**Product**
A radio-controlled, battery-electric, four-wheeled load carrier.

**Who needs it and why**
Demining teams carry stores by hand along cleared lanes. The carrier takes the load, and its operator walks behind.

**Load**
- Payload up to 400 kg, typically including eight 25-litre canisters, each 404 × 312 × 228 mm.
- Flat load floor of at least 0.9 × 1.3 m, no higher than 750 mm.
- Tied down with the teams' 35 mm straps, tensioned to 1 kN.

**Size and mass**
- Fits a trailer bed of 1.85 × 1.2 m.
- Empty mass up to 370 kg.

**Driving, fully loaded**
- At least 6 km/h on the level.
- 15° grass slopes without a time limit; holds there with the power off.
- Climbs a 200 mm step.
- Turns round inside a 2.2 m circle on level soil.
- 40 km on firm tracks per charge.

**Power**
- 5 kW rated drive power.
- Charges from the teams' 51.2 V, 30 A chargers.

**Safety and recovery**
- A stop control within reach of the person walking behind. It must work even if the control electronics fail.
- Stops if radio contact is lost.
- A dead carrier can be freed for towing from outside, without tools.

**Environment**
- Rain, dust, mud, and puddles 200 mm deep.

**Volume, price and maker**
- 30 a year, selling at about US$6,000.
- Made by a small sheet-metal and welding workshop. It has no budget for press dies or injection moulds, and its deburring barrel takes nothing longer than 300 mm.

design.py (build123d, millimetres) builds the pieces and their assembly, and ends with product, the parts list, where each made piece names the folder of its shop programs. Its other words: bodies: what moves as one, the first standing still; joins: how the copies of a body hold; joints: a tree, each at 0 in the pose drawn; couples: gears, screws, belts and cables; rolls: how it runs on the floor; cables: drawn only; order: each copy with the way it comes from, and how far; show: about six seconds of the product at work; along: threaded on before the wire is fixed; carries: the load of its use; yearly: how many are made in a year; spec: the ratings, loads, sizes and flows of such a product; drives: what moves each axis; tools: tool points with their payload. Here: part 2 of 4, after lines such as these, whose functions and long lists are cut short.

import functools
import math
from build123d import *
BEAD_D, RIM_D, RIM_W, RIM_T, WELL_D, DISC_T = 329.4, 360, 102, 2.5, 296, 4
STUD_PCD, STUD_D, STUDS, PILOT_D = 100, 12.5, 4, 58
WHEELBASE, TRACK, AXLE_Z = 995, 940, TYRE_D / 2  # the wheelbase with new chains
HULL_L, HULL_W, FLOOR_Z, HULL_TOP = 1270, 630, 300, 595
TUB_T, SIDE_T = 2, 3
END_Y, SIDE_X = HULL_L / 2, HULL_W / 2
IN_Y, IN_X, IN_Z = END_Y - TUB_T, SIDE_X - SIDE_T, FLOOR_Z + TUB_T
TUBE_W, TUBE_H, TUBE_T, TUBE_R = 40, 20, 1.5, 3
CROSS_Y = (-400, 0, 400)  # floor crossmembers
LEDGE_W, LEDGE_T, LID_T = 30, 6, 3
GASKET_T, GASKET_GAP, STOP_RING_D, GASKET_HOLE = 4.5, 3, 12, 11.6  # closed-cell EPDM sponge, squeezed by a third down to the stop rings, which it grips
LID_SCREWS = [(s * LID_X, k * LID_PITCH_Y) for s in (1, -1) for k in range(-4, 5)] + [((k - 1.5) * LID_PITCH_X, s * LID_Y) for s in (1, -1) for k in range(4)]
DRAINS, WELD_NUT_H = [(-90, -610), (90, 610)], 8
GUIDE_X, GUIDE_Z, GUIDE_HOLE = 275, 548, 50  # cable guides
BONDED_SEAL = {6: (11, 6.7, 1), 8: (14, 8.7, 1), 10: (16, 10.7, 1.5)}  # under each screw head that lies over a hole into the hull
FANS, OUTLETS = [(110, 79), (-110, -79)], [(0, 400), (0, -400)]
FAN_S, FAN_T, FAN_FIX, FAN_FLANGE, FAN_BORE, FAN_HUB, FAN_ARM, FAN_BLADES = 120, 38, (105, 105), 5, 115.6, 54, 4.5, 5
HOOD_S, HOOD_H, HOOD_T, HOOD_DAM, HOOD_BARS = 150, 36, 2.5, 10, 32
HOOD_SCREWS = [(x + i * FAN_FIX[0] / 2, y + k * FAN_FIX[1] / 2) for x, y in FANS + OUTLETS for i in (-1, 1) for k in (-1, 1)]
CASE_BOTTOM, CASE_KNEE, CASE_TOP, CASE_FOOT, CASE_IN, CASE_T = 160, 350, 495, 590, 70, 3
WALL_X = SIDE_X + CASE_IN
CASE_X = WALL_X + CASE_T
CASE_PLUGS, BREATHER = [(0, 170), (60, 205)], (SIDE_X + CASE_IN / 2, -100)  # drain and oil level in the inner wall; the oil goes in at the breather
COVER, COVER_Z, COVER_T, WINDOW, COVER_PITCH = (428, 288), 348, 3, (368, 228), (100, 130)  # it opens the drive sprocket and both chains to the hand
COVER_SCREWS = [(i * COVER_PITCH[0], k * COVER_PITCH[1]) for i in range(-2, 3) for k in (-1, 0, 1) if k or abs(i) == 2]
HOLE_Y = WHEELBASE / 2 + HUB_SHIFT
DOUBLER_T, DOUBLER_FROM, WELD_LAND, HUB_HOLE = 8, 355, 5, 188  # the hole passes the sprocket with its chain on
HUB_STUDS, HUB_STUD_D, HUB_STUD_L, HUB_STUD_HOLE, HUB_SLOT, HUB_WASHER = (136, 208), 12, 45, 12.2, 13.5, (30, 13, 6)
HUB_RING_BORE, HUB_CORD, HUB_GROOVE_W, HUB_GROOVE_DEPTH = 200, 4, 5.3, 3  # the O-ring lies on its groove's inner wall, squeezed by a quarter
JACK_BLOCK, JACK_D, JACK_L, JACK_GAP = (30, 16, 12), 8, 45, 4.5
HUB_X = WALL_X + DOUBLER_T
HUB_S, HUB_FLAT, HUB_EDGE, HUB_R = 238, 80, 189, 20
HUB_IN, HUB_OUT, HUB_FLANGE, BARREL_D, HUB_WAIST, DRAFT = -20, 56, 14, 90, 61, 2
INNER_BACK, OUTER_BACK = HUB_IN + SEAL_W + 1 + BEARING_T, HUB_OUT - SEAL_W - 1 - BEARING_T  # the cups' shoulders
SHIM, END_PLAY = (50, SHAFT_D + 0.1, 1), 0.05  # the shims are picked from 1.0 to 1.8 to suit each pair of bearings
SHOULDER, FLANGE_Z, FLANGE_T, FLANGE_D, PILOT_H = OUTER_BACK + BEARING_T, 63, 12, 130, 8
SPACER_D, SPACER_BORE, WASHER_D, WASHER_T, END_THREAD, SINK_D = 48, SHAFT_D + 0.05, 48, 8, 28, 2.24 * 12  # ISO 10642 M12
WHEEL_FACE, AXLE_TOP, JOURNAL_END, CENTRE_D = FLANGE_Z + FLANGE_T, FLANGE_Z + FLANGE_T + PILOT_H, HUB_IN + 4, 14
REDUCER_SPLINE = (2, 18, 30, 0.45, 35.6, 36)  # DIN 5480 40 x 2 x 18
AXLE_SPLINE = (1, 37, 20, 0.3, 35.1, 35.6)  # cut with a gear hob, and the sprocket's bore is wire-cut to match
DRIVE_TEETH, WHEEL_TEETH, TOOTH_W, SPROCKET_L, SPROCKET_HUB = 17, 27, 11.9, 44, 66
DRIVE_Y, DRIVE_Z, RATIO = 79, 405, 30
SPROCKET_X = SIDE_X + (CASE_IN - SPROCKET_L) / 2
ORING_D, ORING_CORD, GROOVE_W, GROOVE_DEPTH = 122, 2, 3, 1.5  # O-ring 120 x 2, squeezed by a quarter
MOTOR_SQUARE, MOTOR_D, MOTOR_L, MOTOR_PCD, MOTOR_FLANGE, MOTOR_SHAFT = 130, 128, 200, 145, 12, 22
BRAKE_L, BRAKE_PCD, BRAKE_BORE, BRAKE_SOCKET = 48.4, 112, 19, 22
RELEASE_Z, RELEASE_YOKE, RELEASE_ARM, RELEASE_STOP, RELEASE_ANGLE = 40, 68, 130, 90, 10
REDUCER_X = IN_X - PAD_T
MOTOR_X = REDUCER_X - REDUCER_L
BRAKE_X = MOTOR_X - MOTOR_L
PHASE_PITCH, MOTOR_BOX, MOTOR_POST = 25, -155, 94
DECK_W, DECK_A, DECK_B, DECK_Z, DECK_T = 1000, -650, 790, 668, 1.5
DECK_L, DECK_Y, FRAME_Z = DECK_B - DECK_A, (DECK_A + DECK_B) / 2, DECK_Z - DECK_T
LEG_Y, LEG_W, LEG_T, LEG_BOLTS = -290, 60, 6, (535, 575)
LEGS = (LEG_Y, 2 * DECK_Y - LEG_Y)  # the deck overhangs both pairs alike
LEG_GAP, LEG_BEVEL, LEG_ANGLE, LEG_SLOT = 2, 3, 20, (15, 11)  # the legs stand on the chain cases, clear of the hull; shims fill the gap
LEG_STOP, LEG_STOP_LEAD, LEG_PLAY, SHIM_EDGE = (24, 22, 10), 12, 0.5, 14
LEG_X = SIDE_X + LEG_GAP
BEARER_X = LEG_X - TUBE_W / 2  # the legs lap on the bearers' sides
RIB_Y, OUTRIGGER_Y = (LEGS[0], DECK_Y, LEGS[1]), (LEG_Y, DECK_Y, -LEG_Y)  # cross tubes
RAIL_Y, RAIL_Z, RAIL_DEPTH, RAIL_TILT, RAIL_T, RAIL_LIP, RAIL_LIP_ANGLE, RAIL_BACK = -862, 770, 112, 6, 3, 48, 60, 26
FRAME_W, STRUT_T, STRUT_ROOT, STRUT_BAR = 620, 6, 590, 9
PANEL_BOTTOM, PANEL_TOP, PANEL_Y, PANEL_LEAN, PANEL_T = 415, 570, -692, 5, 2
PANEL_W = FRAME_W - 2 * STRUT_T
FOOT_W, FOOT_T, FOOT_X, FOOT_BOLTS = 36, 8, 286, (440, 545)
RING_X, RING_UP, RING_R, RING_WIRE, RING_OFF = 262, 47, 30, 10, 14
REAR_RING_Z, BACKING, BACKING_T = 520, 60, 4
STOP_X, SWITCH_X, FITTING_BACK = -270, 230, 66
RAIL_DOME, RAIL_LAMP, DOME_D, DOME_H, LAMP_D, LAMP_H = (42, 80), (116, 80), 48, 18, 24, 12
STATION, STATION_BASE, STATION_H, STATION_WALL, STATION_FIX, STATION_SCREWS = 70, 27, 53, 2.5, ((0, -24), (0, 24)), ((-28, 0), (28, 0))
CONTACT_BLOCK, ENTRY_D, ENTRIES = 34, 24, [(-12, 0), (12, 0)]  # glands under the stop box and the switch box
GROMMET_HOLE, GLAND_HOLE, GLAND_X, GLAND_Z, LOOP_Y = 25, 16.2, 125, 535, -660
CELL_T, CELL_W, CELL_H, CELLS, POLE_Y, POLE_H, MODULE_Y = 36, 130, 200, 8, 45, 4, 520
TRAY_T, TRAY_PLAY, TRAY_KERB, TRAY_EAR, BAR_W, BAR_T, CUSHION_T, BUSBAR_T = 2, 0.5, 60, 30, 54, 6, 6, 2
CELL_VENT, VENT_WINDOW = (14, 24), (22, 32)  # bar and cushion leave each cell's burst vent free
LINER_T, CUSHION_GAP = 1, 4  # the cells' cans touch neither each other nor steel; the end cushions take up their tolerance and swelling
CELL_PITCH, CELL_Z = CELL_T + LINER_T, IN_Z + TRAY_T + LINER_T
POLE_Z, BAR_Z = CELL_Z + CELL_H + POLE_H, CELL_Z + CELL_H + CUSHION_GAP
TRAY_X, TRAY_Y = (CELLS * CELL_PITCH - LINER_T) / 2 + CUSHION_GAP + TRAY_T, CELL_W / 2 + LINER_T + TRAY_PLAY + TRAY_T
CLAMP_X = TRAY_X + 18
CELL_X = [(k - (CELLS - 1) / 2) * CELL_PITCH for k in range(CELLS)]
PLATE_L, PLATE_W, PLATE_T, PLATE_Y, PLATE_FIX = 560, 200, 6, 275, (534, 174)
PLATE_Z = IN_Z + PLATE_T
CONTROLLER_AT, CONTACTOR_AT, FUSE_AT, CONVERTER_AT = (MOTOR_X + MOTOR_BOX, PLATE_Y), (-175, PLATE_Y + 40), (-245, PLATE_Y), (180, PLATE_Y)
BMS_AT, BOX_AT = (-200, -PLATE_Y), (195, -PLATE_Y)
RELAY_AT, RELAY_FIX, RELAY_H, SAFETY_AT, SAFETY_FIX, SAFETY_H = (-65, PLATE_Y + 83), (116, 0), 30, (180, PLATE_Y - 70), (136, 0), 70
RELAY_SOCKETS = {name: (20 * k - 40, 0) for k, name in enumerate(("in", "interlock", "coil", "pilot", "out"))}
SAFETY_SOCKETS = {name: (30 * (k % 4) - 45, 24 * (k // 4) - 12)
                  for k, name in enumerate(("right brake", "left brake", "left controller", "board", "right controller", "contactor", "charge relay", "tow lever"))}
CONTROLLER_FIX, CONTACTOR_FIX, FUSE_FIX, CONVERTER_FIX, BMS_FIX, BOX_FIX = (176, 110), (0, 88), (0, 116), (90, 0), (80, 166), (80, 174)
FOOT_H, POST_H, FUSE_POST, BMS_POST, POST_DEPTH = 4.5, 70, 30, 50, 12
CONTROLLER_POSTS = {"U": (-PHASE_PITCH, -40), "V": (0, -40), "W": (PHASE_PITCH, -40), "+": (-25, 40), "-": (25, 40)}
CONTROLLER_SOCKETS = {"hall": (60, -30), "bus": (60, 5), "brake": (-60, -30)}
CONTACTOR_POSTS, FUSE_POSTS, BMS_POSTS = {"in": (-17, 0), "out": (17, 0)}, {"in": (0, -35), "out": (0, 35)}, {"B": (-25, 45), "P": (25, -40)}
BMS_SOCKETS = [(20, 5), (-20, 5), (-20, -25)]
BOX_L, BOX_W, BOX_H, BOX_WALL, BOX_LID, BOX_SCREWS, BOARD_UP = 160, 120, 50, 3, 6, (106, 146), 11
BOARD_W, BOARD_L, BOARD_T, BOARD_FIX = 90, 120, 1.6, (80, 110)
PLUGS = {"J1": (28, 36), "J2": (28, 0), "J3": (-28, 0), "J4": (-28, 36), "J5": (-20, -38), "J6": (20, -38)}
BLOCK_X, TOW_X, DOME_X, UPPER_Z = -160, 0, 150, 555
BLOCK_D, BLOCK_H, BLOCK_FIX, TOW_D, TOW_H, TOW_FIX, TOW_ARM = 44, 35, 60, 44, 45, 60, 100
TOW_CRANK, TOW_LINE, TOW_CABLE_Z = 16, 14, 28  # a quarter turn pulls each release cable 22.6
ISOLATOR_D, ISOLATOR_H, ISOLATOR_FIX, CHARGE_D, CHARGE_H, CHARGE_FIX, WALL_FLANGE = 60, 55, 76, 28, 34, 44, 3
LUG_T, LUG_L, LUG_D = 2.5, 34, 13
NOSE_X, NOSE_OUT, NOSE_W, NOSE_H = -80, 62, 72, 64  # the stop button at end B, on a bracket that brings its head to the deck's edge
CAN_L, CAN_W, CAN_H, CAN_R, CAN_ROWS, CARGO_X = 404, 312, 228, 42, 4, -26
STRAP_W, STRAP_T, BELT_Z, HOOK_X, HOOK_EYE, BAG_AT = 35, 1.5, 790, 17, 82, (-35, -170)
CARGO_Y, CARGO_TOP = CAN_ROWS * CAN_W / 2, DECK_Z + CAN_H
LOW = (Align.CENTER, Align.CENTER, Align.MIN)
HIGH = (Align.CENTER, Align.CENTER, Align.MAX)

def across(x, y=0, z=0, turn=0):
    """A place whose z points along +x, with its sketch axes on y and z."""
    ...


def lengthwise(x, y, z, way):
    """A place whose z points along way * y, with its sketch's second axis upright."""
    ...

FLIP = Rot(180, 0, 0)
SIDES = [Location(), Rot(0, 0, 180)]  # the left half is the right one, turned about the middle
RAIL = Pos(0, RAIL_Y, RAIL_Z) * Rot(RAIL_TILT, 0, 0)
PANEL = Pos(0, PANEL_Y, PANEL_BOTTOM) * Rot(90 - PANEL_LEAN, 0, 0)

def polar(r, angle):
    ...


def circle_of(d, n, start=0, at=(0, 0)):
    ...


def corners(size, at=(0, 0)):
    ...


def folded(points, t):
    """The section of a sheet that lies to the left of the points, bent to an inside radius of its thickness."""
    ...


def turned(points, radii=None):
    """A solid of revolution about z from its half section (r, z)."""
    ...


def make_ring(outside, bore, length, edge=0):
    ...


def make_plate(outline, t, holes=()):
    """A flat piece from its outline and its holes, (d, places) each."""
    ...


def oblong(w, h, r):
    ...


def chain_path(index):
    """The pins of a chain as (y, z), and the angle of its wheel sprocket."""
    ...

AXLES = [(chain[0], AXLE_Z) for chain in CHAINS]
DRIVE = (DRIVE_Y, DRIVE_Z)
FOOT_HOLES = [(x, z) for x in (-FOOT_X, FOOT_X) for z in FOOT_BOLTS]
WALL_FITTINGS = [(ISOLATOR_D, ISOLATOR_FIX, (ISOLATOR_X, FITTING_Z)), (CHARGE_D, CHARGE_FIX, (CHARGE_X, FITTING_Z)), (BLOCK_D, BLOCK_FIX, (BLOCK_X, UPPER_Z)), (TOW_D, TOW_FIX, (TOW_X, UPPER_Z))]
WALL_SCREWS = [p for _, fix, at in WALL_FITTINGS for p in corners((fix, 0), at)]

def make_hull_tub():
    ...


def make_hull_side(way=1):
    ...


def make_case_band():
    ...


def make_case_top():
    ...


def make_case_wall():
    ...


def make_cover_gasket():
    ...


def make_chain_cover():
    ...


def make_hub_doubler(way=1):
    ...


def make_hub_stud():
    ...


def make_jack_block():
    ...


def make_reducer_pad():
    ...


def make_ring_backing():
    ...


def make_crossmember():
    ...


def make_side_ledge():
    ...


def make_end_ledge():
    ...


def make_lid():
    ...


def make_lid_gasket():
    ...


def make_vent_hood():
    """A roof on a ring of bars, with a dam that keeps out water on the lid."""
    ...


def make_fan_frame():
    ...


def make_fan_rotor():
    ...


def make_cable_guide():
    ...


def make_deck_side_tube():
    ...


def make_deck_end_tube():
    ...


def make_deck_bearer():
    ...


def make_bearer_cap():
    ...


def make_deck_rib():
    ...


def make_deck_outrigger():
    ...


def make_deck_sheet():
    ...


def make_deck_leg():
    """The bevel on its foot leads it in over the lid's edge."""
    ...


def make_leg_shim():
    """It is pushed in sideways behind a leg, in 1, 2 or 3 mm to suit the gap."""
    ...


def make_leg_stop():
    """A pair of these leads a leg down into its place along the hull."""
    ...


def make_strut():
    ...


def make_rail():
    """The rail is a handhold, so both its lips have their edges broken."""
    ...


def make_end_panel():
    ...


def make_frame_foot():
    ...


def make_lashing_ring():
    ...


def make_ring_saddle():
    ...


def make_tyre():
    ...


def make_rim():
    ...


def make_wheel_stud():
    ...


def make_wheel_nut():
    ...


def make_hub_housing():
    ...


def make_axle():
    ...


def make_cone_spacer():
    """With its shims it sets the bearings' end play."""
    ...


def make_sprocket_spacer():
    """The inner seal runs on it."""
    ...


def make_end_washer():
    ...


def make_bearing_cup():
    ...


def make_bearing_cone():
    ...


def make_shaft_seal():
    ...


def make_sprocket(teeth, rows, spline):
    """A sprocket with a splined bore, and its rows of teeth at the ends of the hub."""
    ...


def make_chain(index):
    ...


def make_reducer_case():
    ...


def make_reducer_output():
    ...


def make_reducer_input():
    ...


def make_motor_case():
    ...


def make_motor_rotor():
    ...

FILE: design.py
def make_brake_body():
    with BuildPart() as body:
        add(turned([(17.5, 9.1), (MOTOR_D / 2 - 0.5, 9.1), (MOTOR_D / 2 - 0.5, 16), (MOTOR_D / 2, 16), (MOTOR_D / 2, BRAKE_L - 1.3), (MOTOR_D / 2 - 1.3, BRAKE_L), (17.5, BRAKE_L)]))
        with PolarLocations(BRAKE_PCD / 2, 3, 90):
            Cylinder(5, 10, align=LOW)
            Hole(3.2)
        with Locations(Pos(0, -MOTOR_D / 2, BRAKE_SOCKET) * Rot(90, 0, 0)):
            Cylinder(5, 10)  # socket of the coil
        with Locations(*[Pos(way * (RELEASE_YOKE + 5), 0, RELEASE_Z) * Rot(0, way * 90, 0) for way in (1, -1)]):
            Cylinder(3, 12, align=HIGH)  # pivots of the hand release
        with BuildSketch(Plane.YZ):  # the stop of the release cable's sheath
            Polygon((-48, BRAKE_L), (-48, RELEASE_STOP), (-RELEASE_ARM - 8, RELEASE_STOP), (-RELEASE_ARM - 8, RELEASE_STOP - 5), (-54, RELEASE_STOP - 5), (-54, BRAKE_L), align=None)
        extrude(amount=8, both=True)
        with Locations((0, -RELEASE_ARM, RELEASE_STOP)):
            Hole(2.6, 5)
    return body.part


def make_brake_release():
    """A yoke that lifts the armature against its springs when its arm is pulled away from the motor."""
    with BuildPart() as lever:
        with BuildSketch():
            Circle(RELEASE_YOKE + 4)
            with Locations((0, -RELEASE_YOKE)):
                Rectangle(10, RELEASE_ARM + 6 - RELEASE_YOKE, align=(Align.CENTER, Align.MAX))
            Circle(RELEASE_YOKE, mode=Mode.SUBTRACT)
            with Locations((0, 7)):
                Rectangle(3 * RELEASE_YOKE, RELEASE_YOKE, align=(Align.CENTER, Align.MIN), mode=Mode.SUBTRACT)
        extrude(amount=6, both=True)
        with Locations(Rot(0, 90, 0)):
            Hole(3.05)
    return lever.part


def make_brake_disc():
    with BuildPart() as disc:
        add(turned([(BRAKE_BORE / 2, 0.1), (50, 0.1), (50, 9), (17, 9), (17, 20), (BRAKE_BORE / 2, 20)]))
        Box(BRAKE_BORE / 2 + 2.8, 6, 20, align=(Align.MIN, Align.CENTER, Align.MIN), mode=Mode.SUBTRACT)
    return disc.part


def make_o_ring(d, cord):
    with BuildPart() as ring:
        Torus(d / 2, cord / 2)
    return ring.part


# ---------------------------------------------------------------- battery

def make_battery_tray():
    top = BAR_Z - IN_Z
    ends = folded([(-TRAY_X - TRAY_EAR, top - TRAY_T), (-TRAY_X, top - TRAY_T), (-TRAY_X, 0), (TRAY_X, 0), (TRAY_X, top - TRAY_T), (TRAY_X + TRAY_EAR, top - TRAY_T)], TRAY_T)
    kerbs = folded([(-TRAY_Y, TRAY_KERB), (-TRAY_Y, 0), (TRAY_Y, 0), (TRAY_Y, TRAY_KERB)], TRAY_T)
    with BuildPart() as tray:
        with BuildSketch(Plane.XZ):
            add(ends)
        extrude(amount=CELL_W / 2 - 15, both=True)
        with BuildSketch(Plane.YZ):
            add(kerbs)
        extrude(amount=TRAY_X - 20, both=True)
        with Locations((-CLAMP_X, 0, top), (CLAMP_X, 0, top)):
            Hole(4.35, TRAY_T)  # clinch nuts
    return tray.part


def make_over_vents(plate, t):
    with BuildPart() as piece:
        add(plate)
        with BuildSketch():
            with Locations(*[(x, 0) for x in CELL_X]):
                RectangleRounded(*VENT_WINDOW, 5)
        extrude(amount=t, mode=Mode.SUBTRACT)
    return piece.part


def make_clamp_bar():
    return make_over_vents(make_plate(oblong(2 * (TRAY_X + TRAY_EAR), BAR_W, 5), BAR_T, [(6.6, corners((2 * CLAMP_X, 0)))]), BAR_T)


def make_clamp_cushion():
    return make_over_vents(make_plate(oblong(CELLS * CELL_PITCH - 2, BAR_W, 3), CUSHION_T), CUSHION_T)


def make_end_cushion():
    return make_plate(oblong(CELL_W - 30, CELL_H - 10, 3), CUSHION_T)


def make_cell_separator():
    return make_plate(oblong(CELL_W, CELL_H, 3), LINER_T)


def make_floor_liner():
    return make_plate(oblong(CELLS * CELL_PITCH - 2, CELL_W, 3), LINER_T)


def make_kerb_liner():
    return make_plate(oblong(2 * (TRAY_X - 20), TRAY_KERB, 3), LINER_T)


def make_busbar():
    return make_plate(oblong(CELL_PITCH + 20, 20, 5), BUSBAR_T, [(7, corners((CELL_PITCH, 0)))])


def make_cell():
    with BuildPart() as cell:
        Box(CELL_T, CELL_W, CELL_H, align=LOW)
        chamfer(cell.edges().group_by(Axis.Z)[0], 1.5)
        with Locations((0, -POLE_Y, CELL_H + POLE_H), (0, POLE_Y, CELL_H + POLE_H)):
            Cylinder(9, POLE_H, align=HIGH)
            Hole(3, POST_DEPTH)
        with BuildSketch(Plane.XY.offset(CELL_H)):
            SlotOverall(*CELL_VENT[::-1], rotation=90)
        extrude(amount=-1, mode=Mode.SUBTRACT)
    return cell.part


# ---------------------------------------------------------------- electrics

def turned_round(places):
    return [(-x, -y) for x, y in places]


REAR_FIX = corners(CONTROLLER_FIX, CONTROLLER_AT) + corners(CONTACTOR_FIX, CONTACTOR_AT) + corners(FUSE_FIX, FUSE_AT) + corners(CONVERTER_FIX, CONVERTER_AT)
REAR_FIX += corners(RELAY_FIX, RELAY_AT) + corners(SAFETY_FIX, SAFETY_AT)
FRONT_FIX = turned_round(corners(CONTROLLER_FIX, CONTROLLER_AT)) + corners(BMS_FIX, BMS_AT) + corners(BOX_FIX, BOX_AT)


def heat_plate_holes(way):
    return [(x, y - way * PLATE_Y) for x, y in (REAR_FIX if way > 0 else FRONT_FIX)]


def make_heat_plate(way):
    return make_plate(oblong(PLATE_L, PLATE_W, 8), PLATE_T, [(6.6, corners(PLATE_FIX)), (4, heat_plate_holes(way))])


def make_unit(foot, fix, body, posts=(), post_h=0, sockets=(), ribs=0):
    """A cased unit on its mounting foot, with M6 terminal posts and signal sockets on top."""
    w, l, h, r = body
    with BuildPart() as unit:
        with BuildSketch():
            RectangleRounded(*foot, 5)
            with Locations(*corners(fix)):
                Circle(2.25, mode=Mode.SUBTRACT)
        extrude(amount=FOOT_H)
        with BuildSketch():
            RectangleRounded(w, l, r)
        extrude(amount=h)
        if ribs:
            with Locations((0, 0, FOOT_H)):
                with GridLocations((w - 30) / (ribs - 1), l, ribs, 2):
                    Box(5, 12, h, align=LOW, mode=Mode.SUBTRACT)
        for at in posts:
            with Locations((*at, post_h)):
                Cylinder(8, post_h - h, align=HIGH)
                Hole(3, POST_DEPTH)
        for at in sockets:
            with Locations((*at, h)):
                Box(16, 12, 10, align=LOW)
    return unit.part


CONTROLLER_H, CONTACTOR_H, CONVERTER_H, BMS_H = 60, 62, 32, 40
COIL_SOCKET, CONVERTER_SOCKETS = (0, -22), {"+": (-20, 15), "-": (0, 15), "out": (15, -20), "fans": (20, 15), "relay": (-15, -20)}


def make_controller():
    return make_unit((190, 130), CONTROLLER_FIX, (160, 126, CONTROLLER_H, 6), CONTROLLER_POSTS.values(), POST_H, CONTROLLER_SOCKETS.values(), 12)


def make_contactor():
    return make_unit((30, 102), CONTACTOR_FIX, (66, 66, CONTACTOR_H, 30), CONTACTOR_POSTS.values(), POST_H, [COIL_SOCKET])


def make_main_fuse():
    with BuildPart() as holder:
        add(make_unit((36, 130), FUSE_FIX, (34, 100, 20, 4), FUSE_POSTS.values(), FUSE_POST))
        with Locations((0, 0, 20)):
            Box(22, 40, 12, align=LOW)  # the fuse link
    return holder.part


def make_charge_relay():
    return make_unit((130, 26), RELAY_FIX, (102, 24, RELAY_H, 3), sockets=RELAY_SOCKETS.values())


def make_safety_relay():
    return make_unit((150, 30), SAFETY_FIX, (120, 50, SAFETY_H, 4), sockets=SAFETY_SOCKETS.values())


def make_converter():
    return make_unit((104, 40), CONVERTER_FIX, (74, 74, CONVERTER_H, 4), sockets=CONVERTER_SOCKETS.values(), ribs=5)


def make_battery_manager():
    return make_unit((100, 180), BMS_FIX, (100, 150, BMS_H, 4), BMS_POSTS.values(), BMS_POST, BMS_SOCKETS)


def make_control_box():
    with BuildPart() as box:
        add(make_unit((BOX_W - 20, BOX_L + 28), BOX_FIX, (BOX_W, BOX_L, BOX_H, 8)))
        with BuildSketch(Plane.XY.offset(BOX_WALL)):
            RectangleRounded(BOX_W - 2 * BOX_WALL, BOX_L - 2 * BOX_WALL, 5)
            with Locations(*corners(BOX_SCREWS)):
                Rectangle(12, 12, mode=Mode.SUBTRACT)
        extrude(amount=BOX_H, mode=Mode.SUBTRACT)
        with Locations(*[(*p, BOARD_UP) for p in corners(BOARD_FIX)]):
            Cylinder(3.5, BOARD_UP - BOX_WALL, align=HIGH)
            Hole(1.5, 8)
        with Locations(*[(*p, BOX_H) for p in corners(BOX_SCREWS)]):
            Hole(2, 12)
    return box.part


def make_control_box_lid():
    return make_plate(oblong(BOX_W, BOX_L, 8), BOX_LID, [(4.5, corners(BOX_SCREWS)), (16, PLUGS.values())])


def make_control_board():
    return make_plate(oblong(BOARD_W, BOARD_L, 0), BOARD_T, [(3.2, corners(BOARD_FIX))])


def make_wall_flange(d, fix):
    """The flange of a fitting, on the outside of a wall whose inside is z = 0."""
    # the gasket that it is sold with is drawn as part of it
    with BuildPart() as flange:
        with BuildSketch(Plane.XY.offset(-TUB_T)):
            RectangleRounded(fix + 14, d + 10, 10)
            with Locations(*corners((fix, 0))):
                Circle(2.25, mode=Mode.SUBTRACT)
        extrude(amount=-WALL_FLANGE)
    return flange.part


def make_isolator():
    with BuildPart() as body:
        add(make_wall_flange(ISOLATOR_D, ISOLATOR_FIX))
        add(turned([(6.05, -14), (20, -14), (24, -TUB_T), (ISOLATOR_D / 2 - 0.5, -TUB_T), (ISOLATOR_D / 2 - 0.5, ISOLATOR_H - 8), (0, ISOLATOR_H - 8), (0, 8), (9, 8), (9, 4), (6.05, 4)]))
        with Locations(Pos(0, 0, 4)):
            Hole(6.05, 16)
        with Locations((-20, 0, ISOLATOR_H), (20, 0, ISOLATOR_H)):
            Cylinder(8, 8, align=HIGH)
            Hole(3, POST_DEPTH)
    return body.part


def make_isolator_key():
    with BuildPart() as key:
        add(turned([(0, 7.9), (8.9, 7.9), (8.9, 4.1), (6, 4.1), (6, -14), (18, -14), (18, -19), (0, -19)]))
        with BuildSketch(Plane.XY.offset(-19)):
            SlotOverall(50, 10, rotation=90)
        extrude(amount=-16)
    return key.part


def make_fuse_block():
    """Two breakers that are reset from outside, through rubber boots."""
    with BuildPart() as block:
        add(make_wall_flange(BLOCK_D, BLOCK_FIX))
        with Locations((0, 0, -TUB_T)):
            Cylinder(BLOCK_D / 2 - 0.5, BLOCK_H + TUB_T, align=LOW)
        with Locations((-11, 0, -TUB_T), (11, 0, -TUB_T)):
            Cylinder(7, 14, align=HIGH)
    return block.part


def make_tow_lever_body():
    """It holds the cables' crank, the detents and the switch."""
    with BuildPart() as body:
        add(make_wall_flange(TOW_D, TOW_FIX))
        add(turned([(0, -14), (16, -14), (19, -TUB_T), (TOW_D / 2 - 0.5, -TUB_T), (TOW_D / 2 - 0.5, TOW_H), (0, TOW_H)]))
        add(turned([(0, -14), (6.05, -14), (6.05, 4), (TOW_CRANK + 3, 4), (TOW_CRANK + 3, TOW_CABLE_Z + 4), (0, TOW_CABLE_Z + 4)]), mode=Mode.SUBTRACT)
        with Locations(*[Pos(way * TOW_D / 2, way * TOW_LINE, TOW_CABLE_Z) * Rot(0, way * 90, 0) for way in (1, -1)]):
            Hole(2.6, TOW_D / 2)  # seats of the cables' sheaths
    return body.part


def make_tow_lever():
    with BuildPart() as lever:
        add(turned([(0, TOW_CABLE_Z - 3), (TOW_CRANK + 2.9, TOW_CABLE_Z - 3), (TOW_CRANK + 2.9, 4.1), (6, 4.1), (6, -14.1), (14, -14.1), (14, -34), (0, -34)]))
        with Locations(*[(*at, TOW_CABLE_Z) for at in circle_of(2 * TOW_CRANK, 2, 45)]):
            Cylinder(2.5, 6)
        with BuildSketch(Plane.XY.offset(-24)):
            with Locations((0, -TOW_ARM / 2)):
                SlotCenterToCenter(TOW_ARM, 18, rotation=90)
        extrude(amount=-10)
    return lever.part


def make_charge_socket():
    """Its contacts are sleeves at the bottom of narrow holes: two for the current, and two pilots that the plug bridges."""
    with BuildPart() as socket:
        add(make_wall_flange(CHARGE_D, CHARGE_FIX))
        add(turned([(0, CHARGE_H), (CHARGE_D / 2 - 0.5, CHARGE_H), (CHARGE_D / 2 - 0.5, -18), (0, -18)]))
        for r, places in ((1.9, corners((12, 0))), (0.9, corners((5, 0), (0, 7)))):
            with Locations(*[Pos(*at, -18) * FLIP for at in places]):
                Hole(r, 16)
    return socket.part


def make_charge_cap():
    r = CHARGE_D / 2 - 0.5
    return turned([(0, -21), (r + 2.5, -21), (r + 2.5, -7), (r, -7), (r, -18), (0, -18)], [0, 2, 0, 0, 0, 0])


def make_station_base():
    with BuildPart() as base:
        Cylinder(STATION / 2, STATION_BASE, align=LOW)
        with BuildSketch(Plane.XY.offset(STATION_WALL)):
            Circle(STATION / 2 - STATION_WALL)
            with Locations(*STATION_SCREWS):
                Circle(5.5, mode=Mode.SUBTRACT)
        extrude(amount=STATION_BASE, mode=Mode.SUBTRACT)
        with Locations(*ENTRIES):
            Cylinder(10, 8, align=LOW)
            Hole(8)  # M16 x 1.5
        with Locations(*STATION_FIX):
            Hole(2.25)
        with Locations(*[(*p, STATION_BASE) for p in STATION_SCREWS]):
            Hole(2, 12)
    return base.part


def make_station_lid():
    high = STATION_H - STATION_BASE
    with BuildPart() as lid:
        Cylinder(STATION / 2, high, align=LOW)
        fillet(lid.edges().group_by(Axis.Z)[-1], 2)
        with BuildSketch():
            Circle(STATION / 2 - STATION_WALL)
            with Locations(*STATION_SCREWS):
                Circle(5.5, mode=Mode.SUBTRACT)
        extrude(amount=high - STATION_WALL, mode=Mode.SUBTRACT)
        with Locations((0, 0, high - STATION_WALL)):
            Box(30, 40, CONTACT_BLOCK, align=HIGH)
        with Locations((0, 0, high)):
            Cylinder(15, 6, align=LOW)  # collar
        with Locations((0, 0, high + 6)):
            Hole(8.05, 22)
        with Locations(*[(*p, high) for p in STATION_SCREWS]):
            CounterBoreHole(2.25, 3.8, high - 4)
    return lid.part


def make_stop_head():
    return turned([(0, -11), (8, -11), (8, 11), (20, 11), (20, 33), (0, 35)], [0, 0, 0, 1, 4, 0])


def make_switch_knob():
    with BuildPart() as knob:
        add(turned([(0, -11), (8, -11), (8, 6.2), (14, 6.2), (13, 12), (0, 12)]))
        with BuildSketch(Plane.XY.offset(12)):
            SlotOverall(26, 8)
        extrude(amount=12)
    return knob.part


def make_stop_bracket():
    """It stands on the wall at end B, open above and below for the nuts and the glands."""
    half = NOSE_W / 2
    section = folded([(half, 0), (half, NOSE_OUT), (-half, NOSE_OUT), (-half, 0)], RAIL_T)
    with BuildPart() as bracket:
        with BuildSketch(Plane.XZ):
            add(section)
        extrude(amount=NOSE_H / 2, both=True)
        with BuildSketch(Plane.XY.offset(NOSE_OUT)):
            SlotCenterToCenter(math.dist(*ENTRIES), ENTRY_D + 2)
            with Locations(*STATION_FIX):
                Circle(2.25)
        extrude(amount=-RAIL_T, mode=Mode.SUBTRACT)
    return bracket.part


def make_stud_fitting(d, high):
    """A low dome on a hollow M16 stud, through which its lead leaves."""
    return turned([(2.1, -12), (8, -12), (8, 0), (d / 2, 0), (d / 2 - 1, high), (0, high), (0, -2), (2.1, -2)], [0, 0, 0, 0, high / 2, 0, 0, 0])


def make_gland():
    with BuildPart() as gland:
        add(turned([(3.1, -8), (8, -8), (8, 0), (7.6, 0), (7.6, 5.5), (10.6, 5.5), (10.6, 20), (7.6, 25), (3.1, 25)]))
        with BuildSketch():
            RegularPolygon(9.5, 6, major_radius=False)
            Circle(3.1, mode=Mode.SUBTRACT)
        extrude(amount=3.5)
    return gland.part


def make_vent():
    with BuildPart() as vent:
        add(turned([(4, -8), (8, -8), (8, 4), (10, 4), (10, 10), (0, 11), (0, 6), (4, 6)]))
        with BuildSketch():
            RegularPolygon(10.5, 6, major_radius=False)
            Circle(4, mode=Mode.SUBTRACT)
        extrude(amount=4)
    return vent.part


def make_grommet(hole, t):
    r = hole / 2
    return turned([(r - 3, -t - 2), (r + 3, -t - 2), (r + 3, -t), (r, -t), (r, 0), (r + 3, 0), (r + 3, 2), (r - 3, 2)], [0.4, 0.8, 0.8, 0, 0, 0.8, 0.8, 0.4])


def make_cable_lug():
    with BuildPart() as lug:
        with BuildSketch():
            Circle(7.5)
            Rectangle(15, 12, align=(Align.MIN, Align.CENTER))
            Circle(3.25, mode=Mode.SUBTRACT)
        extrude(amount=LUG_T)
        with BuildSketch(Plane.YZ.offset(12)):
            with Locations((0, LUG_D / 2)):
                Circle(LUG_D / 2)
        extrude(amount=LUG_L - 12)
    return lug.part


# ---------------------------------------------------------------- fasteners

CAP_HEAD = {3: (5.5, 2.5), 4: (7, 3), 6: (10, 5), 8: (13, 6), 10: (16, 8)}  # head and key
HEXAGON = {6: (10, 4), 8: (13, 5.3), 10: (16, 6.4)}  # across flats and head height
BUTTON_HEAD = {4: (7.6, 2.2, 2.5), 6: (10.5, 3.3, 4)}
COARSE = {3: 0.5, 4: 0.7, 6: 1, 8: 1.25, 10: 1.5, 12: 1.75}


def make_cap_screw(d, length):
    head, key = CAP_HEAD[d]
    with BuildPart() as screw:
        Cylinder(d / 2, length, align=HIGH)
        Cylinder(head / 2, d, align=LOW)
        with BuildSketch(Plane.XY.offset(d)):
            RegularPolygon(key / 2, 6, major_radius=False)
        extrude(amount=-0.55 * d, mode=Mode.SUBTRACT)
    return screw.part


def make_button_screw(d, length):
    head, high, key = BUTTON_HEAD[d]
    with BuildPart() as screw:
        add(turned([(0, -length), (d / 2, -length), (d / 2, 0), (head / 2, 0), (head / 2, 0.2 * high), (0.4 * head, 0.65 * high), (0.25 * head, high), (0, high)]))
        with BuildSketch(Plane.XY.offset(high)):
            RegularPolygon(key / 2, 6, major_radius=False)
        extrude(amount=-0.6 * high, mode=Mode.SUBTRACT)
    return screw.part


def make_bolt(d, length):
    flats, high = HEXAGON[d]
    with BuildPart() as bolt:
        with BuildSketch():
            RegularPolygon(flats / 2, 6, major_radius=False)
        extrude(amount=high)
        Cylinder(d / 2, length, align=HIGH)
    return bolt.part


def make_nut(d, flats, high, collar=None):
    """A hexagon nut; collar is a flange or a locking ring: diameter, from, to."""
    with BuildPart() as nut:
        with BuildSketch():
            RegularPolygon(flats / 2, 6, major_radius=False)
        extrude(amount=high)
        if collar:
            with Locations((0, 0, collar[1])):
                Cylinder(collar[0] / 2, collar[2] - collar[1], align=LOW)
        Hole(d / 2)
    return nut.part


def make_closed_nut(d, flats, high, flange):
    with BuildPart() as nut:
        with BuildSketch():
            RegularPolygon(flats / 2, 6, major_radius=False)
        extrude(amount=high)
        Cylinder(flange / 2, 1.5, align=LOW)
        Cylinder(d / 2, high - 2, align=LOW, mode=Mode.SUBTRACT)
    return nut.part


def make_end_screw():
    with BuildPart() as screw:
        add(turned([(0, 0), (SINK_D / 2, 0), (6, 6 - SINK_D / 2), (6, -30), (0, -30)]))
        with BuildSketch():
            RegularPolygon(4, 6, major_radius=False)
        extrude(amount=-4.6, mode=Mode.SUBTRACT)
    return screw.part


def make_clinch_nut():
    return turned([(3, -0.9), (4.35, -0.9), (4.35, 0), (5.5, 0), (5.5, 4), (3, 4)])


# ---------------------------------------------------------------- cargo

def make_canister():
    with BuildPart() as can:
        Box(CAN_L, CAN_W, CAN_H, align=LOW)
        fillet(can.edges(), CAN_R)
        with BuildSketch(Plane.XY.offset(CAN_H)):
            with GridLocations(0, 80, 1, 3):
                SlotOverall(CAN_L - 130, 22)
        extrude(amount=-4, mode=Mode.SUBTRACT)
    return can.part


def make_bag():
    with BuildPart() as bag:
        for z, x, y, w, l in ((0, 0, 0, 330, 520), (45, 0, 0, 350, 560), (110, 0, 20, 310, 500), (150, 0, 40, 220, 400), (168, 0, 70, 80, 240)):
            with BuildSketch(Plane.XY.offset(z)):
                with Locations((x, y)):
                    RectangleRounded(w, l, 0.4 * w)
        loft()
    return bag.part


def make_webbing(way, wide):
    """A strap through the points of its way, with its width along wide at each."""
    middles = [Vector(p) for p in way]
    legs = [(b - a).normalized() for a, b in zip(middles, middles[1:])]
    sections = []
    for p, width, before, after in zip(middles, wide, legs[:1] + legs, legs + legs[-1:]):
        u, v = Vector(width) * STRAP_W / 2, Vector(width).cross(before + after).normalized() * STRAP_T / 2
        sections.append([p + u + v, p - u + v, p - u - v, p + u - v])
    ends = [Face(Wire.make_polygon(section)) for section in (sections[0], sections[-1])]
    sides = [Face.make_surface_from_curves(Edge.make_line(a[k - 1], a[k]), Edge.make_line(b[k - 1], b[k])) for a, b in zip(sections, sections[1:]) for k in range(4)]
    with BuildPart() as strap:
        add(Solid(Shell(ends + sides)).fix())
    return strap.part


def over_edge(r, start, end):
    return [polar(r, start + (end - start) * k / 4) for k in range(5)]


RINGS = [PANEL * Pos(x, RING_UP) for x in (-RING_X, RING_X)] + [lengthwise(x, END_Y, REAR_RING_Z, 1) for x in (-RING_X, RING_X)]


HOOKS = [ring * Pos(way * HOOK_X, 0) for ring, way in zip(RINGS, (1, -1, -1, 1))]


def make_strap_hook():
    """A J-hook round the ring, with the plate that the webbing is sewn to."""
    low = math.sqrt((RING_R - RING_WIRE / 2 - 3.1) ** 2 - HOOK_X ** 2) + 10
    with BuildPart() as hook:
        with BuildSketch(Plane.YZ):
            with Locations(((low + HOOK_EYE - 20) / 2, RING_OFF)):
                SlotCenterToCenter(HOOK_EYE - 20 - low, 25)
                SlotCenterToCenter(HOOK_EYE - 20 - low, 16, mode=Mode.SUBTRACT)
            with Locations((low + 8, RING_OFF - 2)):
                Rectangle(HOOK_EYE, RING_OFF, align=(Align.MIN, Align.MAX), mode=Mode.SUBTRACT)
        extrude(amount=2.5, both=True)
        with Locations((0, HOOK_EYE, RING_OFF)):
            Box(STRAP_W + 8, 20, 4)
    return hook.part


def make_long_strap(index, top_x, rear_x):
    """From a ring on the end panel over the cargo and round the deck's far edge to a ring at end B."""
    r, y, z = CAN_R + STRAP_T, CARGO_Y - CAN_R, CARGO_TOP - CAN_R
    first, last = [(HOOKS[k] * Pos(0, HOOK_EYE - 6, RING_OFF + 2 + STRAP_T / 2)).position for k in (index, index + 2)]
    way = [tuple(first), tuple(first + Plane(PANEL).y_dir * 40)]
    way += [(top_x, u - y, z + v) for u, v in over_edge(r, 170, 90)] + [(rear_x, u + y, z + v) for u, v in over_edge(r, 90, 35)]
    way += [(last.X, DECK_B + 2, DECK_Z + 2), (last.X, DECK_B + 2, FRAME_Z - TUBE_H - 2), (last.X, last.Y + 6, last.Z + 22), (last.X, last.Y, last.Z + 16), tuple(last)]
    return make_webbing(way, [(1, 0, 0)] * len(way))


def make_belt():
    """Round the cargo, from the ratchet back to the ratchet."""
    r, x, y = CAN_R + STRAP_T, CAN_L - CAN_R, CARGO_Y - CAN_R
    way = [(CARGO_X + x + r, 40, BELT_Z + 20)]
    for i, k, start, z in ((1, 1, 0, BELT_Z + 40), (-1, 1, 90, BELT_Z + 20), (-1, -1, 180, BELT_Z), (1, -1, 270, BELT_Z)):
        way += [(CARGO_X + i * x + u, k * y + v, z) for u, v in over_edge(r, start, start + 90)]
    return make_webbing(way + [(CARGO_X + x + r, -40, BELT_Z + 20)], [(0, 0, 1)] * (len(way) + 1))


def make_belt_tail():
    """The belt's free end, from the ratchet slantwise up over the cargo's edge."""
    r, x, z, slope = CAN_R + 2 * STRAP_T, CARGO_X + CAN_L - CAN_R, CARGO_TOP - CAN_R, 2.4
    section = [(x + r, BELT_Z + 12)] + [(x + u, z + v) for u, v in over_edge(r, 0, 90)] + [(x - 80, z + r)]
    way, y = [], -25
    for before, after in zip(section[:1] + section, section):
        y -= slope * math.dist(before, after)
        way.append((after[0], y, after[1]))
    rising = [polar(1, 90 + 22.5 * k) for k in (0, 0, 1, 2, 3, 4, 4)]
    return make_webbing(way, [Vector(slope * u, 1, slope * v).normalized() for u, v in rising])


def make_canister_cap():
    return turned([(0, 0), (25, 0), (24, 24), (0, 24)], [0, 0, 4, 0])


def make_ratchet():
    with BuildPart() as ratchet:
        Box(110, 48, 30, align=LOW)
        fillet(ratchet.edges().filter_by(Axis.Y).group_by(Axis.Z)[-1], 14)
        with Locations((0, 0, 14)):
            Box(70, 38, 30, align=LOW, mode=Mode.SUBTRACT)
        with Locations(Pos(0, 0, 16) * Rot(90, 0, 0)):
            Cylinder(12, 46)
    return ratchet.part


# ---------------------------------------------------------------- places

HUBS = [side * across(HUB_X, *at) for side in SIDES for at in AXLES]  # right A, right B, left B, left A
SPINS = [hub * Rot(0, 0, chain_path(k % 2)[1]) for k, hub in enumerate(HUBS)]
TYRES = [across(x * TRACK / 2, y * WHEELBASE / 2, AXLE_Z) for x, y in ((1, -1), (1, 1), (-1, 1), (-1, -1))]
UNITS = [side * across(0, *DRIVE) for side in SIDES]
DOUBLERS = [side * across(WALL_X, way * HOLE_Y, AXLE_Z) for side in SIDES for way in (-1, 1)]
HUB_STUD_PLACES = [doubler * Pos(*at) for doubler in DOUBLERS for at in corners(HUB_STUDS)]
JACKS = [side * lengthwise(HUB_X + JACK_BLOCK[1] / 2, way * (WHEELBASE - HUB_S) / 2, AXLE_Z, -way) for side in SIDES for way in (-1, 1)]  # at the screws' tips
BRAKES = [unit * Pos(0, 0, BRAKE_X) * FLIP for unit in UNITS]
LID_PLACES = [Pos(*at, HULL_TOP) for at in LID_SCREWS]
LID_Z = HULL_TOP + GASKET_GAP
FAN_PLACES = [Pos(*at, LID_Z - FAN_T) for at in FANS]
COVERS = [side * across(CASE_X, 0, COVER_Z) for side in SIDES]
COVER_PLACES = [cover * Pos(*at) for cover in COVERS for at in COVER_SCREWS]
BREATHERS = [side * Pos(*BREATHER, CASE_TOP) for side in SIDES]
WELD_NUTS = [Pos(*at, IN_Z) for at in DRAINS] + [side * across(IN_X, *at) * FLIP for side in SIDES for at in CASE_PLUGS]
DRAIN_PLACES = [Pos(*at, FLOOR_Z) * FLIP for at in DRAINS] + [place * Pos(0, 0, WELD_NUT_H) for place in WELD_NUTS[len(DRAINS):]]
LEG_PLACES = [side * across(LEG_X, way * y) for side, way in zip(SIDES, (1, -1)) for y in LEGS]
LEG_BOLT_PLACES = [leg * Pos(0, z) for leg in LEG_PLACES for z in LEG_BOLTS]

LEG_STOPS = [leg * Pos(0, CASE_TOP, LEG_STOP[2] / 2 - LEG_GAP) * Rot(0, turn, 0) * Pos(LEG_W / 2 + LEG_PLAY, 0, -LEG_STOP[2] / 2) for leg in LEG_PLACES[1::2] for turn in (0, 180)]
MODULES = [side * Pos(0, MODULE_Y, 0) for side in SIDES]
STATIONS = [RAIL * Pos(x, FITTING_BACK) for x in (STOP_X, SWITCH_X)] + [lengthwise(NOSE_X, END_Y + NOSE_OUT, UPPER_Z, 1)]
DOMES = [lengthwise(DOME_X, END_Y, UPPER_Z, 1), RAIL * Pos(*RAIL_DOME)]  # a receiver for each end
LAMP = RAIL * Pos(*RAIL_LAMP)
BOX = Pos(*BOX_AT, PLATE_Z)
ISOLATOR, CHARGE, BLOCK, TOW = [lengthwise(x, IN_Y, z, -1) for _, _, (x, z) in WALL_FITTINGS]
CONTROLLERS = [side * Pos(*CONTROLLER_AT, PLATE_Z) for side in SIDES]
CONTACTOR, FUSE, RELAY, SAFETY, CONVERTER, BMS = [Pos(*at, PLATE_Z) for at in (CONTACTOR_AT, FUSE_AT, RELAY_AT, SAFETY_AT, CONVERTER_AT, BMS_AT)]
BUSBARS = [((a + b) / 2, (1, -1)[k % 2] * POLE_Y) for k, (a, b) in enumerate(zip(CELL_X, CELL_X[1:]))]


def up(z):
    return Pos(0, 0, z)


def post(unit, at, z, heading):
    return unit * Pos(*at, z) * Rot(0, 0, heading)


# A cable lug on each power terminal; its barrel points along x
LUG_PLACES = {
    "rear +": post(MODULES[0], (CELL_X[0], -POLE_Y), POLE_Z, -90), "rear -": post(MODULES[0], (CELL_X[-1], -POLE_Y), POLE_Z, -90),
    "front +": post(MODULES[1], (CELL_X[0], -POLE_Y), POLE_Z, -90), "front -": post(MODULES[1], (CELL_X[-1], -POLE_Y), POLE_Z, -90),
    "fuse in": post(FUSE, FUSE_POSTS["in"], FUSE_POST, -90), "fuse out": post(FUSE, FUSE_POSTS["out"], FUSE_POST, 90),
    "isolator in": post(ISOLATOR, (-20, 0), ISOLATOR_H, -90), "isolator out": post(ISOLATOR, (20, 0), ISOLATOR_H, -90),
    "contactor in": post(CONTACTOR, CONTACTOR_POSTS["in"], POST_H, 90), "contactor out": post(CONTACTOR, CONTACTOR_POSTS["out"], POST_H, 0),
    "manager B": post(BMS, BMS_POSTS["B"], BMS_POST, 0), "manager P": post(BMS, BMS_POSTS["P"], BMS_POST, 0),
    "right +": post(CONTROLLERS[0], CONTROLLER_POSTS["+"], POST_H, 180), "right -": post(CONTROLLERS[0], CONTROLLER_POSTS["-"], POST_H, 90),
    "left +": post(CONTROLLERS[1], CONTROLLER_POSTS["+"], POST_H, 90), "left -": post(CONTROLLERS[1], CONTROLLER_POSTS["-"], POST_H, 0),
    **{f"controller {k} {phase}": post(CONTROLLERS[k], CONTROLLER_POSTS[phase], POST_H, -90) for k in (0, 1) for phase in "UVW"},
    **{f"motor {k} {phase}": post(SIDES[k], (MOTOR_X + MOTOR_BOX + CONTROLLER_POSTS[phase][0], DRIVE_Y), DRIVE_Z + MOTOR_POST, 90) for k in (0, 1) for phase in "UVW"},
}
STACKED = {"contactor out": ("contactor far", -90), "manager P": ("manager far", 180)}  # posts that carry a second lug
POST_TOPS = {name: place * up(LUG_T * (1 + (name in STACKED))) for name, place in LUG_PLACES.items()}
LUG_PLACES |= {second: post(LUG_PLACES[name], (0, 0), LUG_T, heading) for name, (second, heading) in STACKED.items()}

if __name__ == "__main__":
    tube_z = FRAME_Z - TUBE_H / 2
    case_band, case_wall, chain_cover, doubler, far_doubler = make_case_band(), make_case_wall(), make_chain_cover(), make_hub_doubler(), make_hub_doubler(-1)
    reducer_pad, crossmember, side_ledge, end_ledge = make_reducer_pad(), make_crossmember(), make_side_ledge(), make_end_ledge()
    case_top, cover_gasket, bearer_cap, backing = make_case_top(), make_cover_gasket(), make_bearer_cap(), make_ring_backing()
    guide, tray, weld_nut, clinch_nut = make_cable_guide(), make_battery_tray(), make_nut(10, 17, WELD_NUT_H), make_clinch_nut()
    hood, fan_frame, fan_rotor, vent, leg_shim, leg_stop = make_vent_hood(), make_fan_frame(), make_fan_rotor(), make_vent(), make_leg_shim(), make_leg_stop()
    side_tube, end_tube, bearer, rib, outrigger, leg = make_deck_side_tube(), make_deck_end_tube(), make_deck_bearer(), make_deck_rib(), make_deck_outrigger(), make_deck_leg()
    strut, foot, ring, saddle = make_strut(), make_frame_foot(), make_lashing_ring(), make_ring_saddle()
    tyre, rim, stud, wheel_nut, housing, axle = make_tyre(), make_rim(), make_wheel_stud(), make_wheel_nut(), make_hub_housing(), make_axle()
    cup, cone, seal, cone_spacer, sprocket_spacer = make_bearing_cup(), make_bearing_cone(), make_shaft_seal(), make_cone_spacer(), make_sprocket_spacer()
    hub_stud, hub_washer, hub_ring, jack_block, shim = make_hub_stud(), make_ring(*HUB_WASHER), make_o_ring(HUB_RING_BORE + HUB_CORD, HUB_CORD), make_jack_block(), make_ring(*SHIM)
    wheel_sprocket, twin_sprocket = make_sprocket(WHEEL_TEETH, [0], AXLE_SPLINE), make_sprocket(DRIVE_TEETH, [0, SPROCKET_L - TOOTH_W], REDUCER_SPLINE)
    long_chain, short_chain, o_ring = make_chain(0), make_chain(1), make_o_ring(ORING_D, ORING_CORD)
    reducer, output, reducer_input, motor, rotor = make_reducer_case(), make_reducer_output(), make_reducer_input(), make_motor_case(), make_motor_rotor()
    brake, brake_disc, release, dome, station_base = make_brake_body(), make_brake_disc(), make_brake_release(), make_stud_fitting(DOME_D, DOME_H), make_station_base()
    separator, floor_liner, kerb_liner, end_cushion = make_cell_separator(), make_floor_liner(), make_kerb_liner(), make_end_cushion()
    end_washer, cell, busbar, bar, cushion = make_end_washer(), make_cell(), make_busbar(), make_clamp_bar(), make_clamp_cushion()
    controller, gland, lug, station_lid, canister = make_controller(), make_gland(), make_cable_lug(), make_station_lid(), make_canister()
    guide_grommet, stop_ring, end_screw = make_grommet(GUIDE_HOLE, TUB_T), make_ring(STOP_RING_D, 6.4, GASKET_GAP), make_end_screw()
    seal6, seal8, seal10 = [make_ring(*BONDED_SEAL[d]) for d in (6, 8, 10)]  # steel ring and rubber lip as one
    m3x8, m4x10, m4x12, m4x16, m6x12, m6x60 = [make_cap_screw(*size) for size in ((3, 8), (4, 10), (4, 12), (4, 16), (6, 12), (6, 60))]
    m4x50, m8x12, m8x25, m10x25 = make_cap_screw(4, 50), make_cap_screw(8, 12), make_cap_screw(8, 25), make_cap_screw(10, 25)
    button4, button4_long, button6 = make_button_screw(4, 10), make_button_screw(4, 12), make_button_screw(6, 16)
    bolt6, bolt10, plug10, jack_screw = make_bolt(6, 12), make_bolt(10, 25), make_bolt(10, 12), make_bolt(JACK_D, JACK_L)
    washer10, leg_nut, cover_nut, wall_nut = make_ring(20, 10.5, 2), make_closed_nut(10, 17, 18, 23), make_closed_nut(6, 10, 12, 18), make_closed_nut(4, 7, 9, 15)
    nut8, nut12 = make_nut(8, 13, 6.8), make_nut(12, 18, 10.8)
    flange_nut, lock_nut, gland_nut = make_nut(6, 10, 6, (14, 0, 1.2)), make_nut(4, 7, 3.2, (6.6, 3.2, 5)), make_nut(16, 22, 5)
    sunk = (GASKET_GAP - GASKET_T) / 2
    hook, ratchet, sprocket_z = make_strap_hook(), make_ratchet(), SPROCKET_X - HUB_X

    assembly = Compound(children=[
        Location() * make_hull_tub(),  # Hull tub-1
        SIDES[0] * across(IN_X) * make_hull_side(),  # Hull side-1
        SIDES[1] * across(IN_X) * make_hull_side(-1),  # Left hull side-1
        *[side * across(SIDE_X) * case_band for side in SIDES],  # Case band
        *[side * across(WALL_X) * case_wall for side in SIDES],  # Case wall
        *[side * Pos(SIDE_X + CASE_IN / 2, 0, CASE_TOP - CASE_T) * case_top for side in SIDES],  # Case top
        *[place * doubler for place in DOUBLERS[1::2]],  # Hub doubler
        *[place * far_doubler for place in DOUBLERS[::2]],  # Far hub doubler
        *[place * hub_stud for place in HUB_STUD_PLACES],  # Hub stud
        *[place * up(JACK_GAP) * Rot(0, 0, 90) * jack_block for place in JACKS],  # Jack block
        *[place * leg_stop for place in LEG_STOPS],  # Leg stop
        *[unit * up(REDUCER_X) * reducer_pad for unit in UNITS],  # Reducer pad
        *[Pos(0, y, IN_Z + TUBE_H / 2) * crossmember for y in CROSS_Y],  # Crossmember
        *[side * Pos(IN_X - LEDGE_W / 2, 0, HULL_TOP - LEDGE_T) * side_ledge for side in SIDES],  # Side ledge
        *[side * Pos(0, IN_Y - LEDGE_W / 2, HULL_TOP - LEDGE_T) * end_ledge for side in SIDES],  # End ledge
        *[side * lengthwise(GUIDE_X, TUB_T / 2, GUIDE_Z, -1) * guide for side in SIDES],  # Cable guide
        *[side * lengthwise(GUIDE_X, -TUB_T / 2, GUIDE_Z, -1) * guide_grommet for side in SIDES],  # Guide grommet
        *[place * up(IN_X - LEG_X) * FLIP * leg_nut for place in LEG_BOLT_PLACES],  # Leg nut
        *[place * up(-CASE_T) * FLIP * cover_nut for place in COVER_PLACES],  # Cover nut
        *[lengthwise(x, IN_Y, z, -1) * wall_nut for x, z in WALL_SCREWS],  # Wall nut
        *[place * weld_nut for place in WELD_NUTS],  # Weld nut
        *[place * seal10 for place in DRAIN_PLACES],  # Drain seal
        *[place * up(BONDED_SEAL[10][2]) * plug10 for place in DRAIN_PLACES],  # Drain plug
        *[place * vent for place in BREATHERS],  # Vent
        *[place * up(-CASE_T) * FLIP * gland_nut for place in BREATHERS],  # Gland nut
        *[place * up(sunk) * cover_gasket for place in COVERS],  # Cover gasket
        *[place * up(GASKET_GAP) * chain_cover for place in COVERS],  # Chain cover
        *[place * stop_ring for place in COVER_PLACES],  # Cover stop ring
        *[place * up(GASKET_GAP + COVER_T) * seal6 for place in COVER_PLACES],  # Cover screw seal
        *[place * up(GASKET_GAP + COVER_T + BONDED_SEAL[6][2]) * button6 for place in COVER_PLACES],  # Cover screw
        up(HULL_TOP + sunk) * make_lid_gasket(),  # Lid gasket-1
        up(LID_Z) * make_lid(),  # Lid-1
        *[place * stop_ring for place in LID_PLACES],  # Lid stop ring
        *[place * up(GASKET_GAP + LID_T) * seal6 for place in LID_PLACES],  # Lid screw seal
        *[place * up(GASKET_GAP + LID_T + BONDED_SEAL[6][2]) * button6 for place in LID_PLACES],  # Lid screw
        *[Pos(*at, LID_Z + LID_T) * hood for at in FANS + OUTLETS],  # Vent hood
        *[place * fan_frame for place in FAN_PLACES],  # Fan frame
        *[place * fan_rotor for place in FAN_PLACES],  # Fan rotor
        *[Pos(*at, LID_Z + LID_T + HOOD_H) * m4x50 for at in HOOD_SCREWS],  # Hood screw
        *[Pos(*at, LID_Z - FAN_FLANGE * (k < 4 * len(FANS))) * FLIP * lock_nut for k, at in enumerate(HOOD_SCREWS)],  # Hood nut

        Pos(0, DECK_Y, FRAME_Z) * make_deck_sheet(),  # Deck sheet-1
        *[Pos(way * (DECK_W - TUBE_W) / 2, DECK_Y, tube_z) * Rot(0, 0, way * 90) * side_tube for way in (1, -1)],  # Deck side tube
        *[Pos(0, DECK_Y, tube_z) * side * Pos(0, (TUBE_W - DECK_L) / 2) * end_tube for side in SIDES],  # Deck end tube
        *[Pos(way * BEARER_X, DECK_Y, FRAME_Z - TUBE_W / 2) * Rot(0, 0, 90) * bearer for way in (1, -1)],  # Deck bearer
        *[lengthwise(x * BEARER_X, DECK_Y + way * (DECK_L / 2 - TUBE_W), FRAME_Z - TUBE_W, way) * bearer_cap for x in (1, -1) for way in (1, -1)],  # Bearer cap
        *[Pos(0, y, tube_z) * rib for y in RIB_Y],  # Deck rib
        *[Pos(way * (BEARER_X + (DECK_W - TUBE_W) / 2) / 2, y, tube_z) * outrigger for way in (1, -1) for y in OUTRIGGER_Y],  # Deck outrigger
        *[place * leg for place in LEG_PLACES],  # Deck leg
        *[place * up(-LEG_GAP) * leg_shim for place in LEG_PLACES],  # Leg shim
        *[place * up(LEG_T) * washer10 for place in LEG_BOLT_PLACES],  # Leg washer
        *[place * up(LEG_T + 2) * bolt10 for place in LEG_BOLT_PLACES],  # Leg bolt

        Location() * make_end_panel(),  # End panel-1
        *[across(x) * strut for x in (PANEL_W / 2, -FRAME_W / 2)],  # Strut
        RAIL * make_rail(),  # Rail-1
        *[lengthwise(way * FOOT_X, -END_Y - FOOT_T * (way < 0), 0, -way) * foot for way in (1, -1)],  # Frame foot
        *[lengthwise(x, -IN_Y, z, 1) * seal8 for x, z in FOOT_HOLES],  # Frame seal
        *[lengthwise(x, BONDED_SEAL[8][2] - IN_Y, z, 1) * m8x12 for x, z in FOOT_HOLES],  # Frame screw
        *[place * saddle for place in RINGS],  # Ring saddle
        *[place * ring for place in RINGS],  # Lashing ring
        *[place * Pos(0, RING_R + 2, -PANEL_T - BACKING_T) * backing for place in RINGS],  # Ring backing
        *[place * Pos(*at) * FLIP * gland for place in STATIONS[:2] for at in ENTRIES],  # Station gland
        STATIONS[2] * Pos(*ENTRIES[1]) * FLIP * gland,  # Station gland-5
        Pos(GLAND_X, LOOP_Y, PANEL_TOP) * make_grommet(GROMMET_HOLE, PANEL_T),  # Panel grommet-1
        STATIONS[0] * station_base,  # Stop box-1
        STATIONS[0] * up(STATION_BASE) * station_lid,  # Stop box lid-1
        STATIONS[0] * up(STATION_H) * make_stop_head(),  # Stop button-1
        STATIONS[1] * station_base,  # Switch box-1
        STATIONS[1] * up(STATION_BASE) * station_lid,  # Switch box lid-1
        STATIONS[1] * up(STATION_H) * make_switch_knob(),  # Switch knob-1
        lengthwise(NOSE_X, END_Y, UPPER_Z, 1) * make_stop_bracket(),  # Stop bracket-1
        STATIONS[2] * station_base,  # Stop box-2
        STATIONS[2] * up(STATION_BASE) * station_lid,  # Stop box lid-2
        STATIONS[2] * up(STATION_H) * make_stop_head(),  # Stop button-2
        STATIONS[2] * Pos(*ENTRIES[0]) * FLIP * vent,  # Vent-3
        *[place * Pos(*at, STATION_WALL) * button4_long for place in STATIONS for at in STATION_FIX],  # Station screw
        *[place * Pos(*at, -RAIL_T) * FLIP * lock_nut for place in STATIONS for at in STATION_FIX],  # Station nut
        *[place * Pos(*at, STATION_BASE + 4) * m4x12 for place in STATIONS for at in STATION_SCREWS],  # Station lid screw
        *[place * dome for place in DOMES],  # Radio dome
        LAMP * make_stud_fitting(LAMP_D, LAMP_H),  # Status lamp-1
        *[place * up(-t) * FLIP * gland_nut for place, t in zip([*DOMES, LAMP], (TUB_T, RAIL_T, RAIL_T))],  # Gland nut

        *[place * up(DOUBLER_T - HUB_GROOVE_DEPTH / 2) * hub_ring for place in DOUBLERS],  # Hub O-ring
        *[hub * housing for hub in HUBS],  # Hub housing
        *[place * up(DOUBLER_T + HUB_FLANGE) * hub_washer for place in HUB_STUD_PLACES],  # Hub washer
        *[place * up(DOUBLER_T + HUB_FLANGE + HUB_WASHER[2]) * nut12 for place in HUB_STUD_PLACES],  # Hub nut
        *[place * up(JACK_L) * jack_screw for place in JACKS],  # Jack screw
        *[place * up(JACK_GAP + JACK_BLOCK[2]) * nut8 for place in JACKS],  # Jack nut
        *[hub * up(OUTER_BACK) * cup for hub in HUBS],  # Bearing cup
        *[hub * up(INNER_BACK) * FLIP * cup for hub in HUBS],  # Bearing cup
        *[spin * up(OUTER_BACK) * cone for spin in SPINS],  # Bearing cone
        *[spin * up(INNER_BACK - END_PLAY) * FLIP * cone for spin in SPINS],  # Bearing cone
        *[hub * up(HUB_OUT) * FLIP * seal for hub in HUBS],  # Shaft seal
        *[hub * up(HUB_IN) * seal for hub in HUBS],  # Shaft seal
        *[spin * axle for spin in SPINS],  # Axle
        *[spin * up(INNER_BACK - END_PLAY + SHIM[2]) * cone_spacer for spin in SPINS],  # Cone spacer
        *[spin * up(INNER_BACK - END_PLAY) * shim for spin in SPINS],  # Bearing shim
        *[spin * up(sprocket_z + SPROCKET_L) * sprocket_spacer for spin in SPINS],  # Sprocket spacer
        *[spin * (up(sprocket_z + SPROCKET_L) * FLIP if k % 2 else up(sprocket_z)) * wheel_sprocket for k, spin in enumerate(SPINS)],  # Wheel sprocket
        *[spin * up(sprocket_z) * FLIP * end_washer for spin in SPINS],  # End washer
        *[spin * up(sprocket_z - WASHER_T) * FLIP * end_screw for spin in SPINS],  # End screw
        *[spin * Pos(*at, FLANGE_Z) * stud for spin in SPINS for at in circle_of(STUD_PCD, STUDS)],  # Wheel stud
        *[spin * up(TRACK / 2 - HUB_X) * rim for spin in SPINS],  # Rim
        *[place * tyre for place in TYRES],  # Tyre
        *[spin * Pos(*at, WHEEL_FACE + DISC_T) * wheel_nut for spin in SPINS for at in circle_of(STUD_PCD, STUDS)],  # Wheel nut
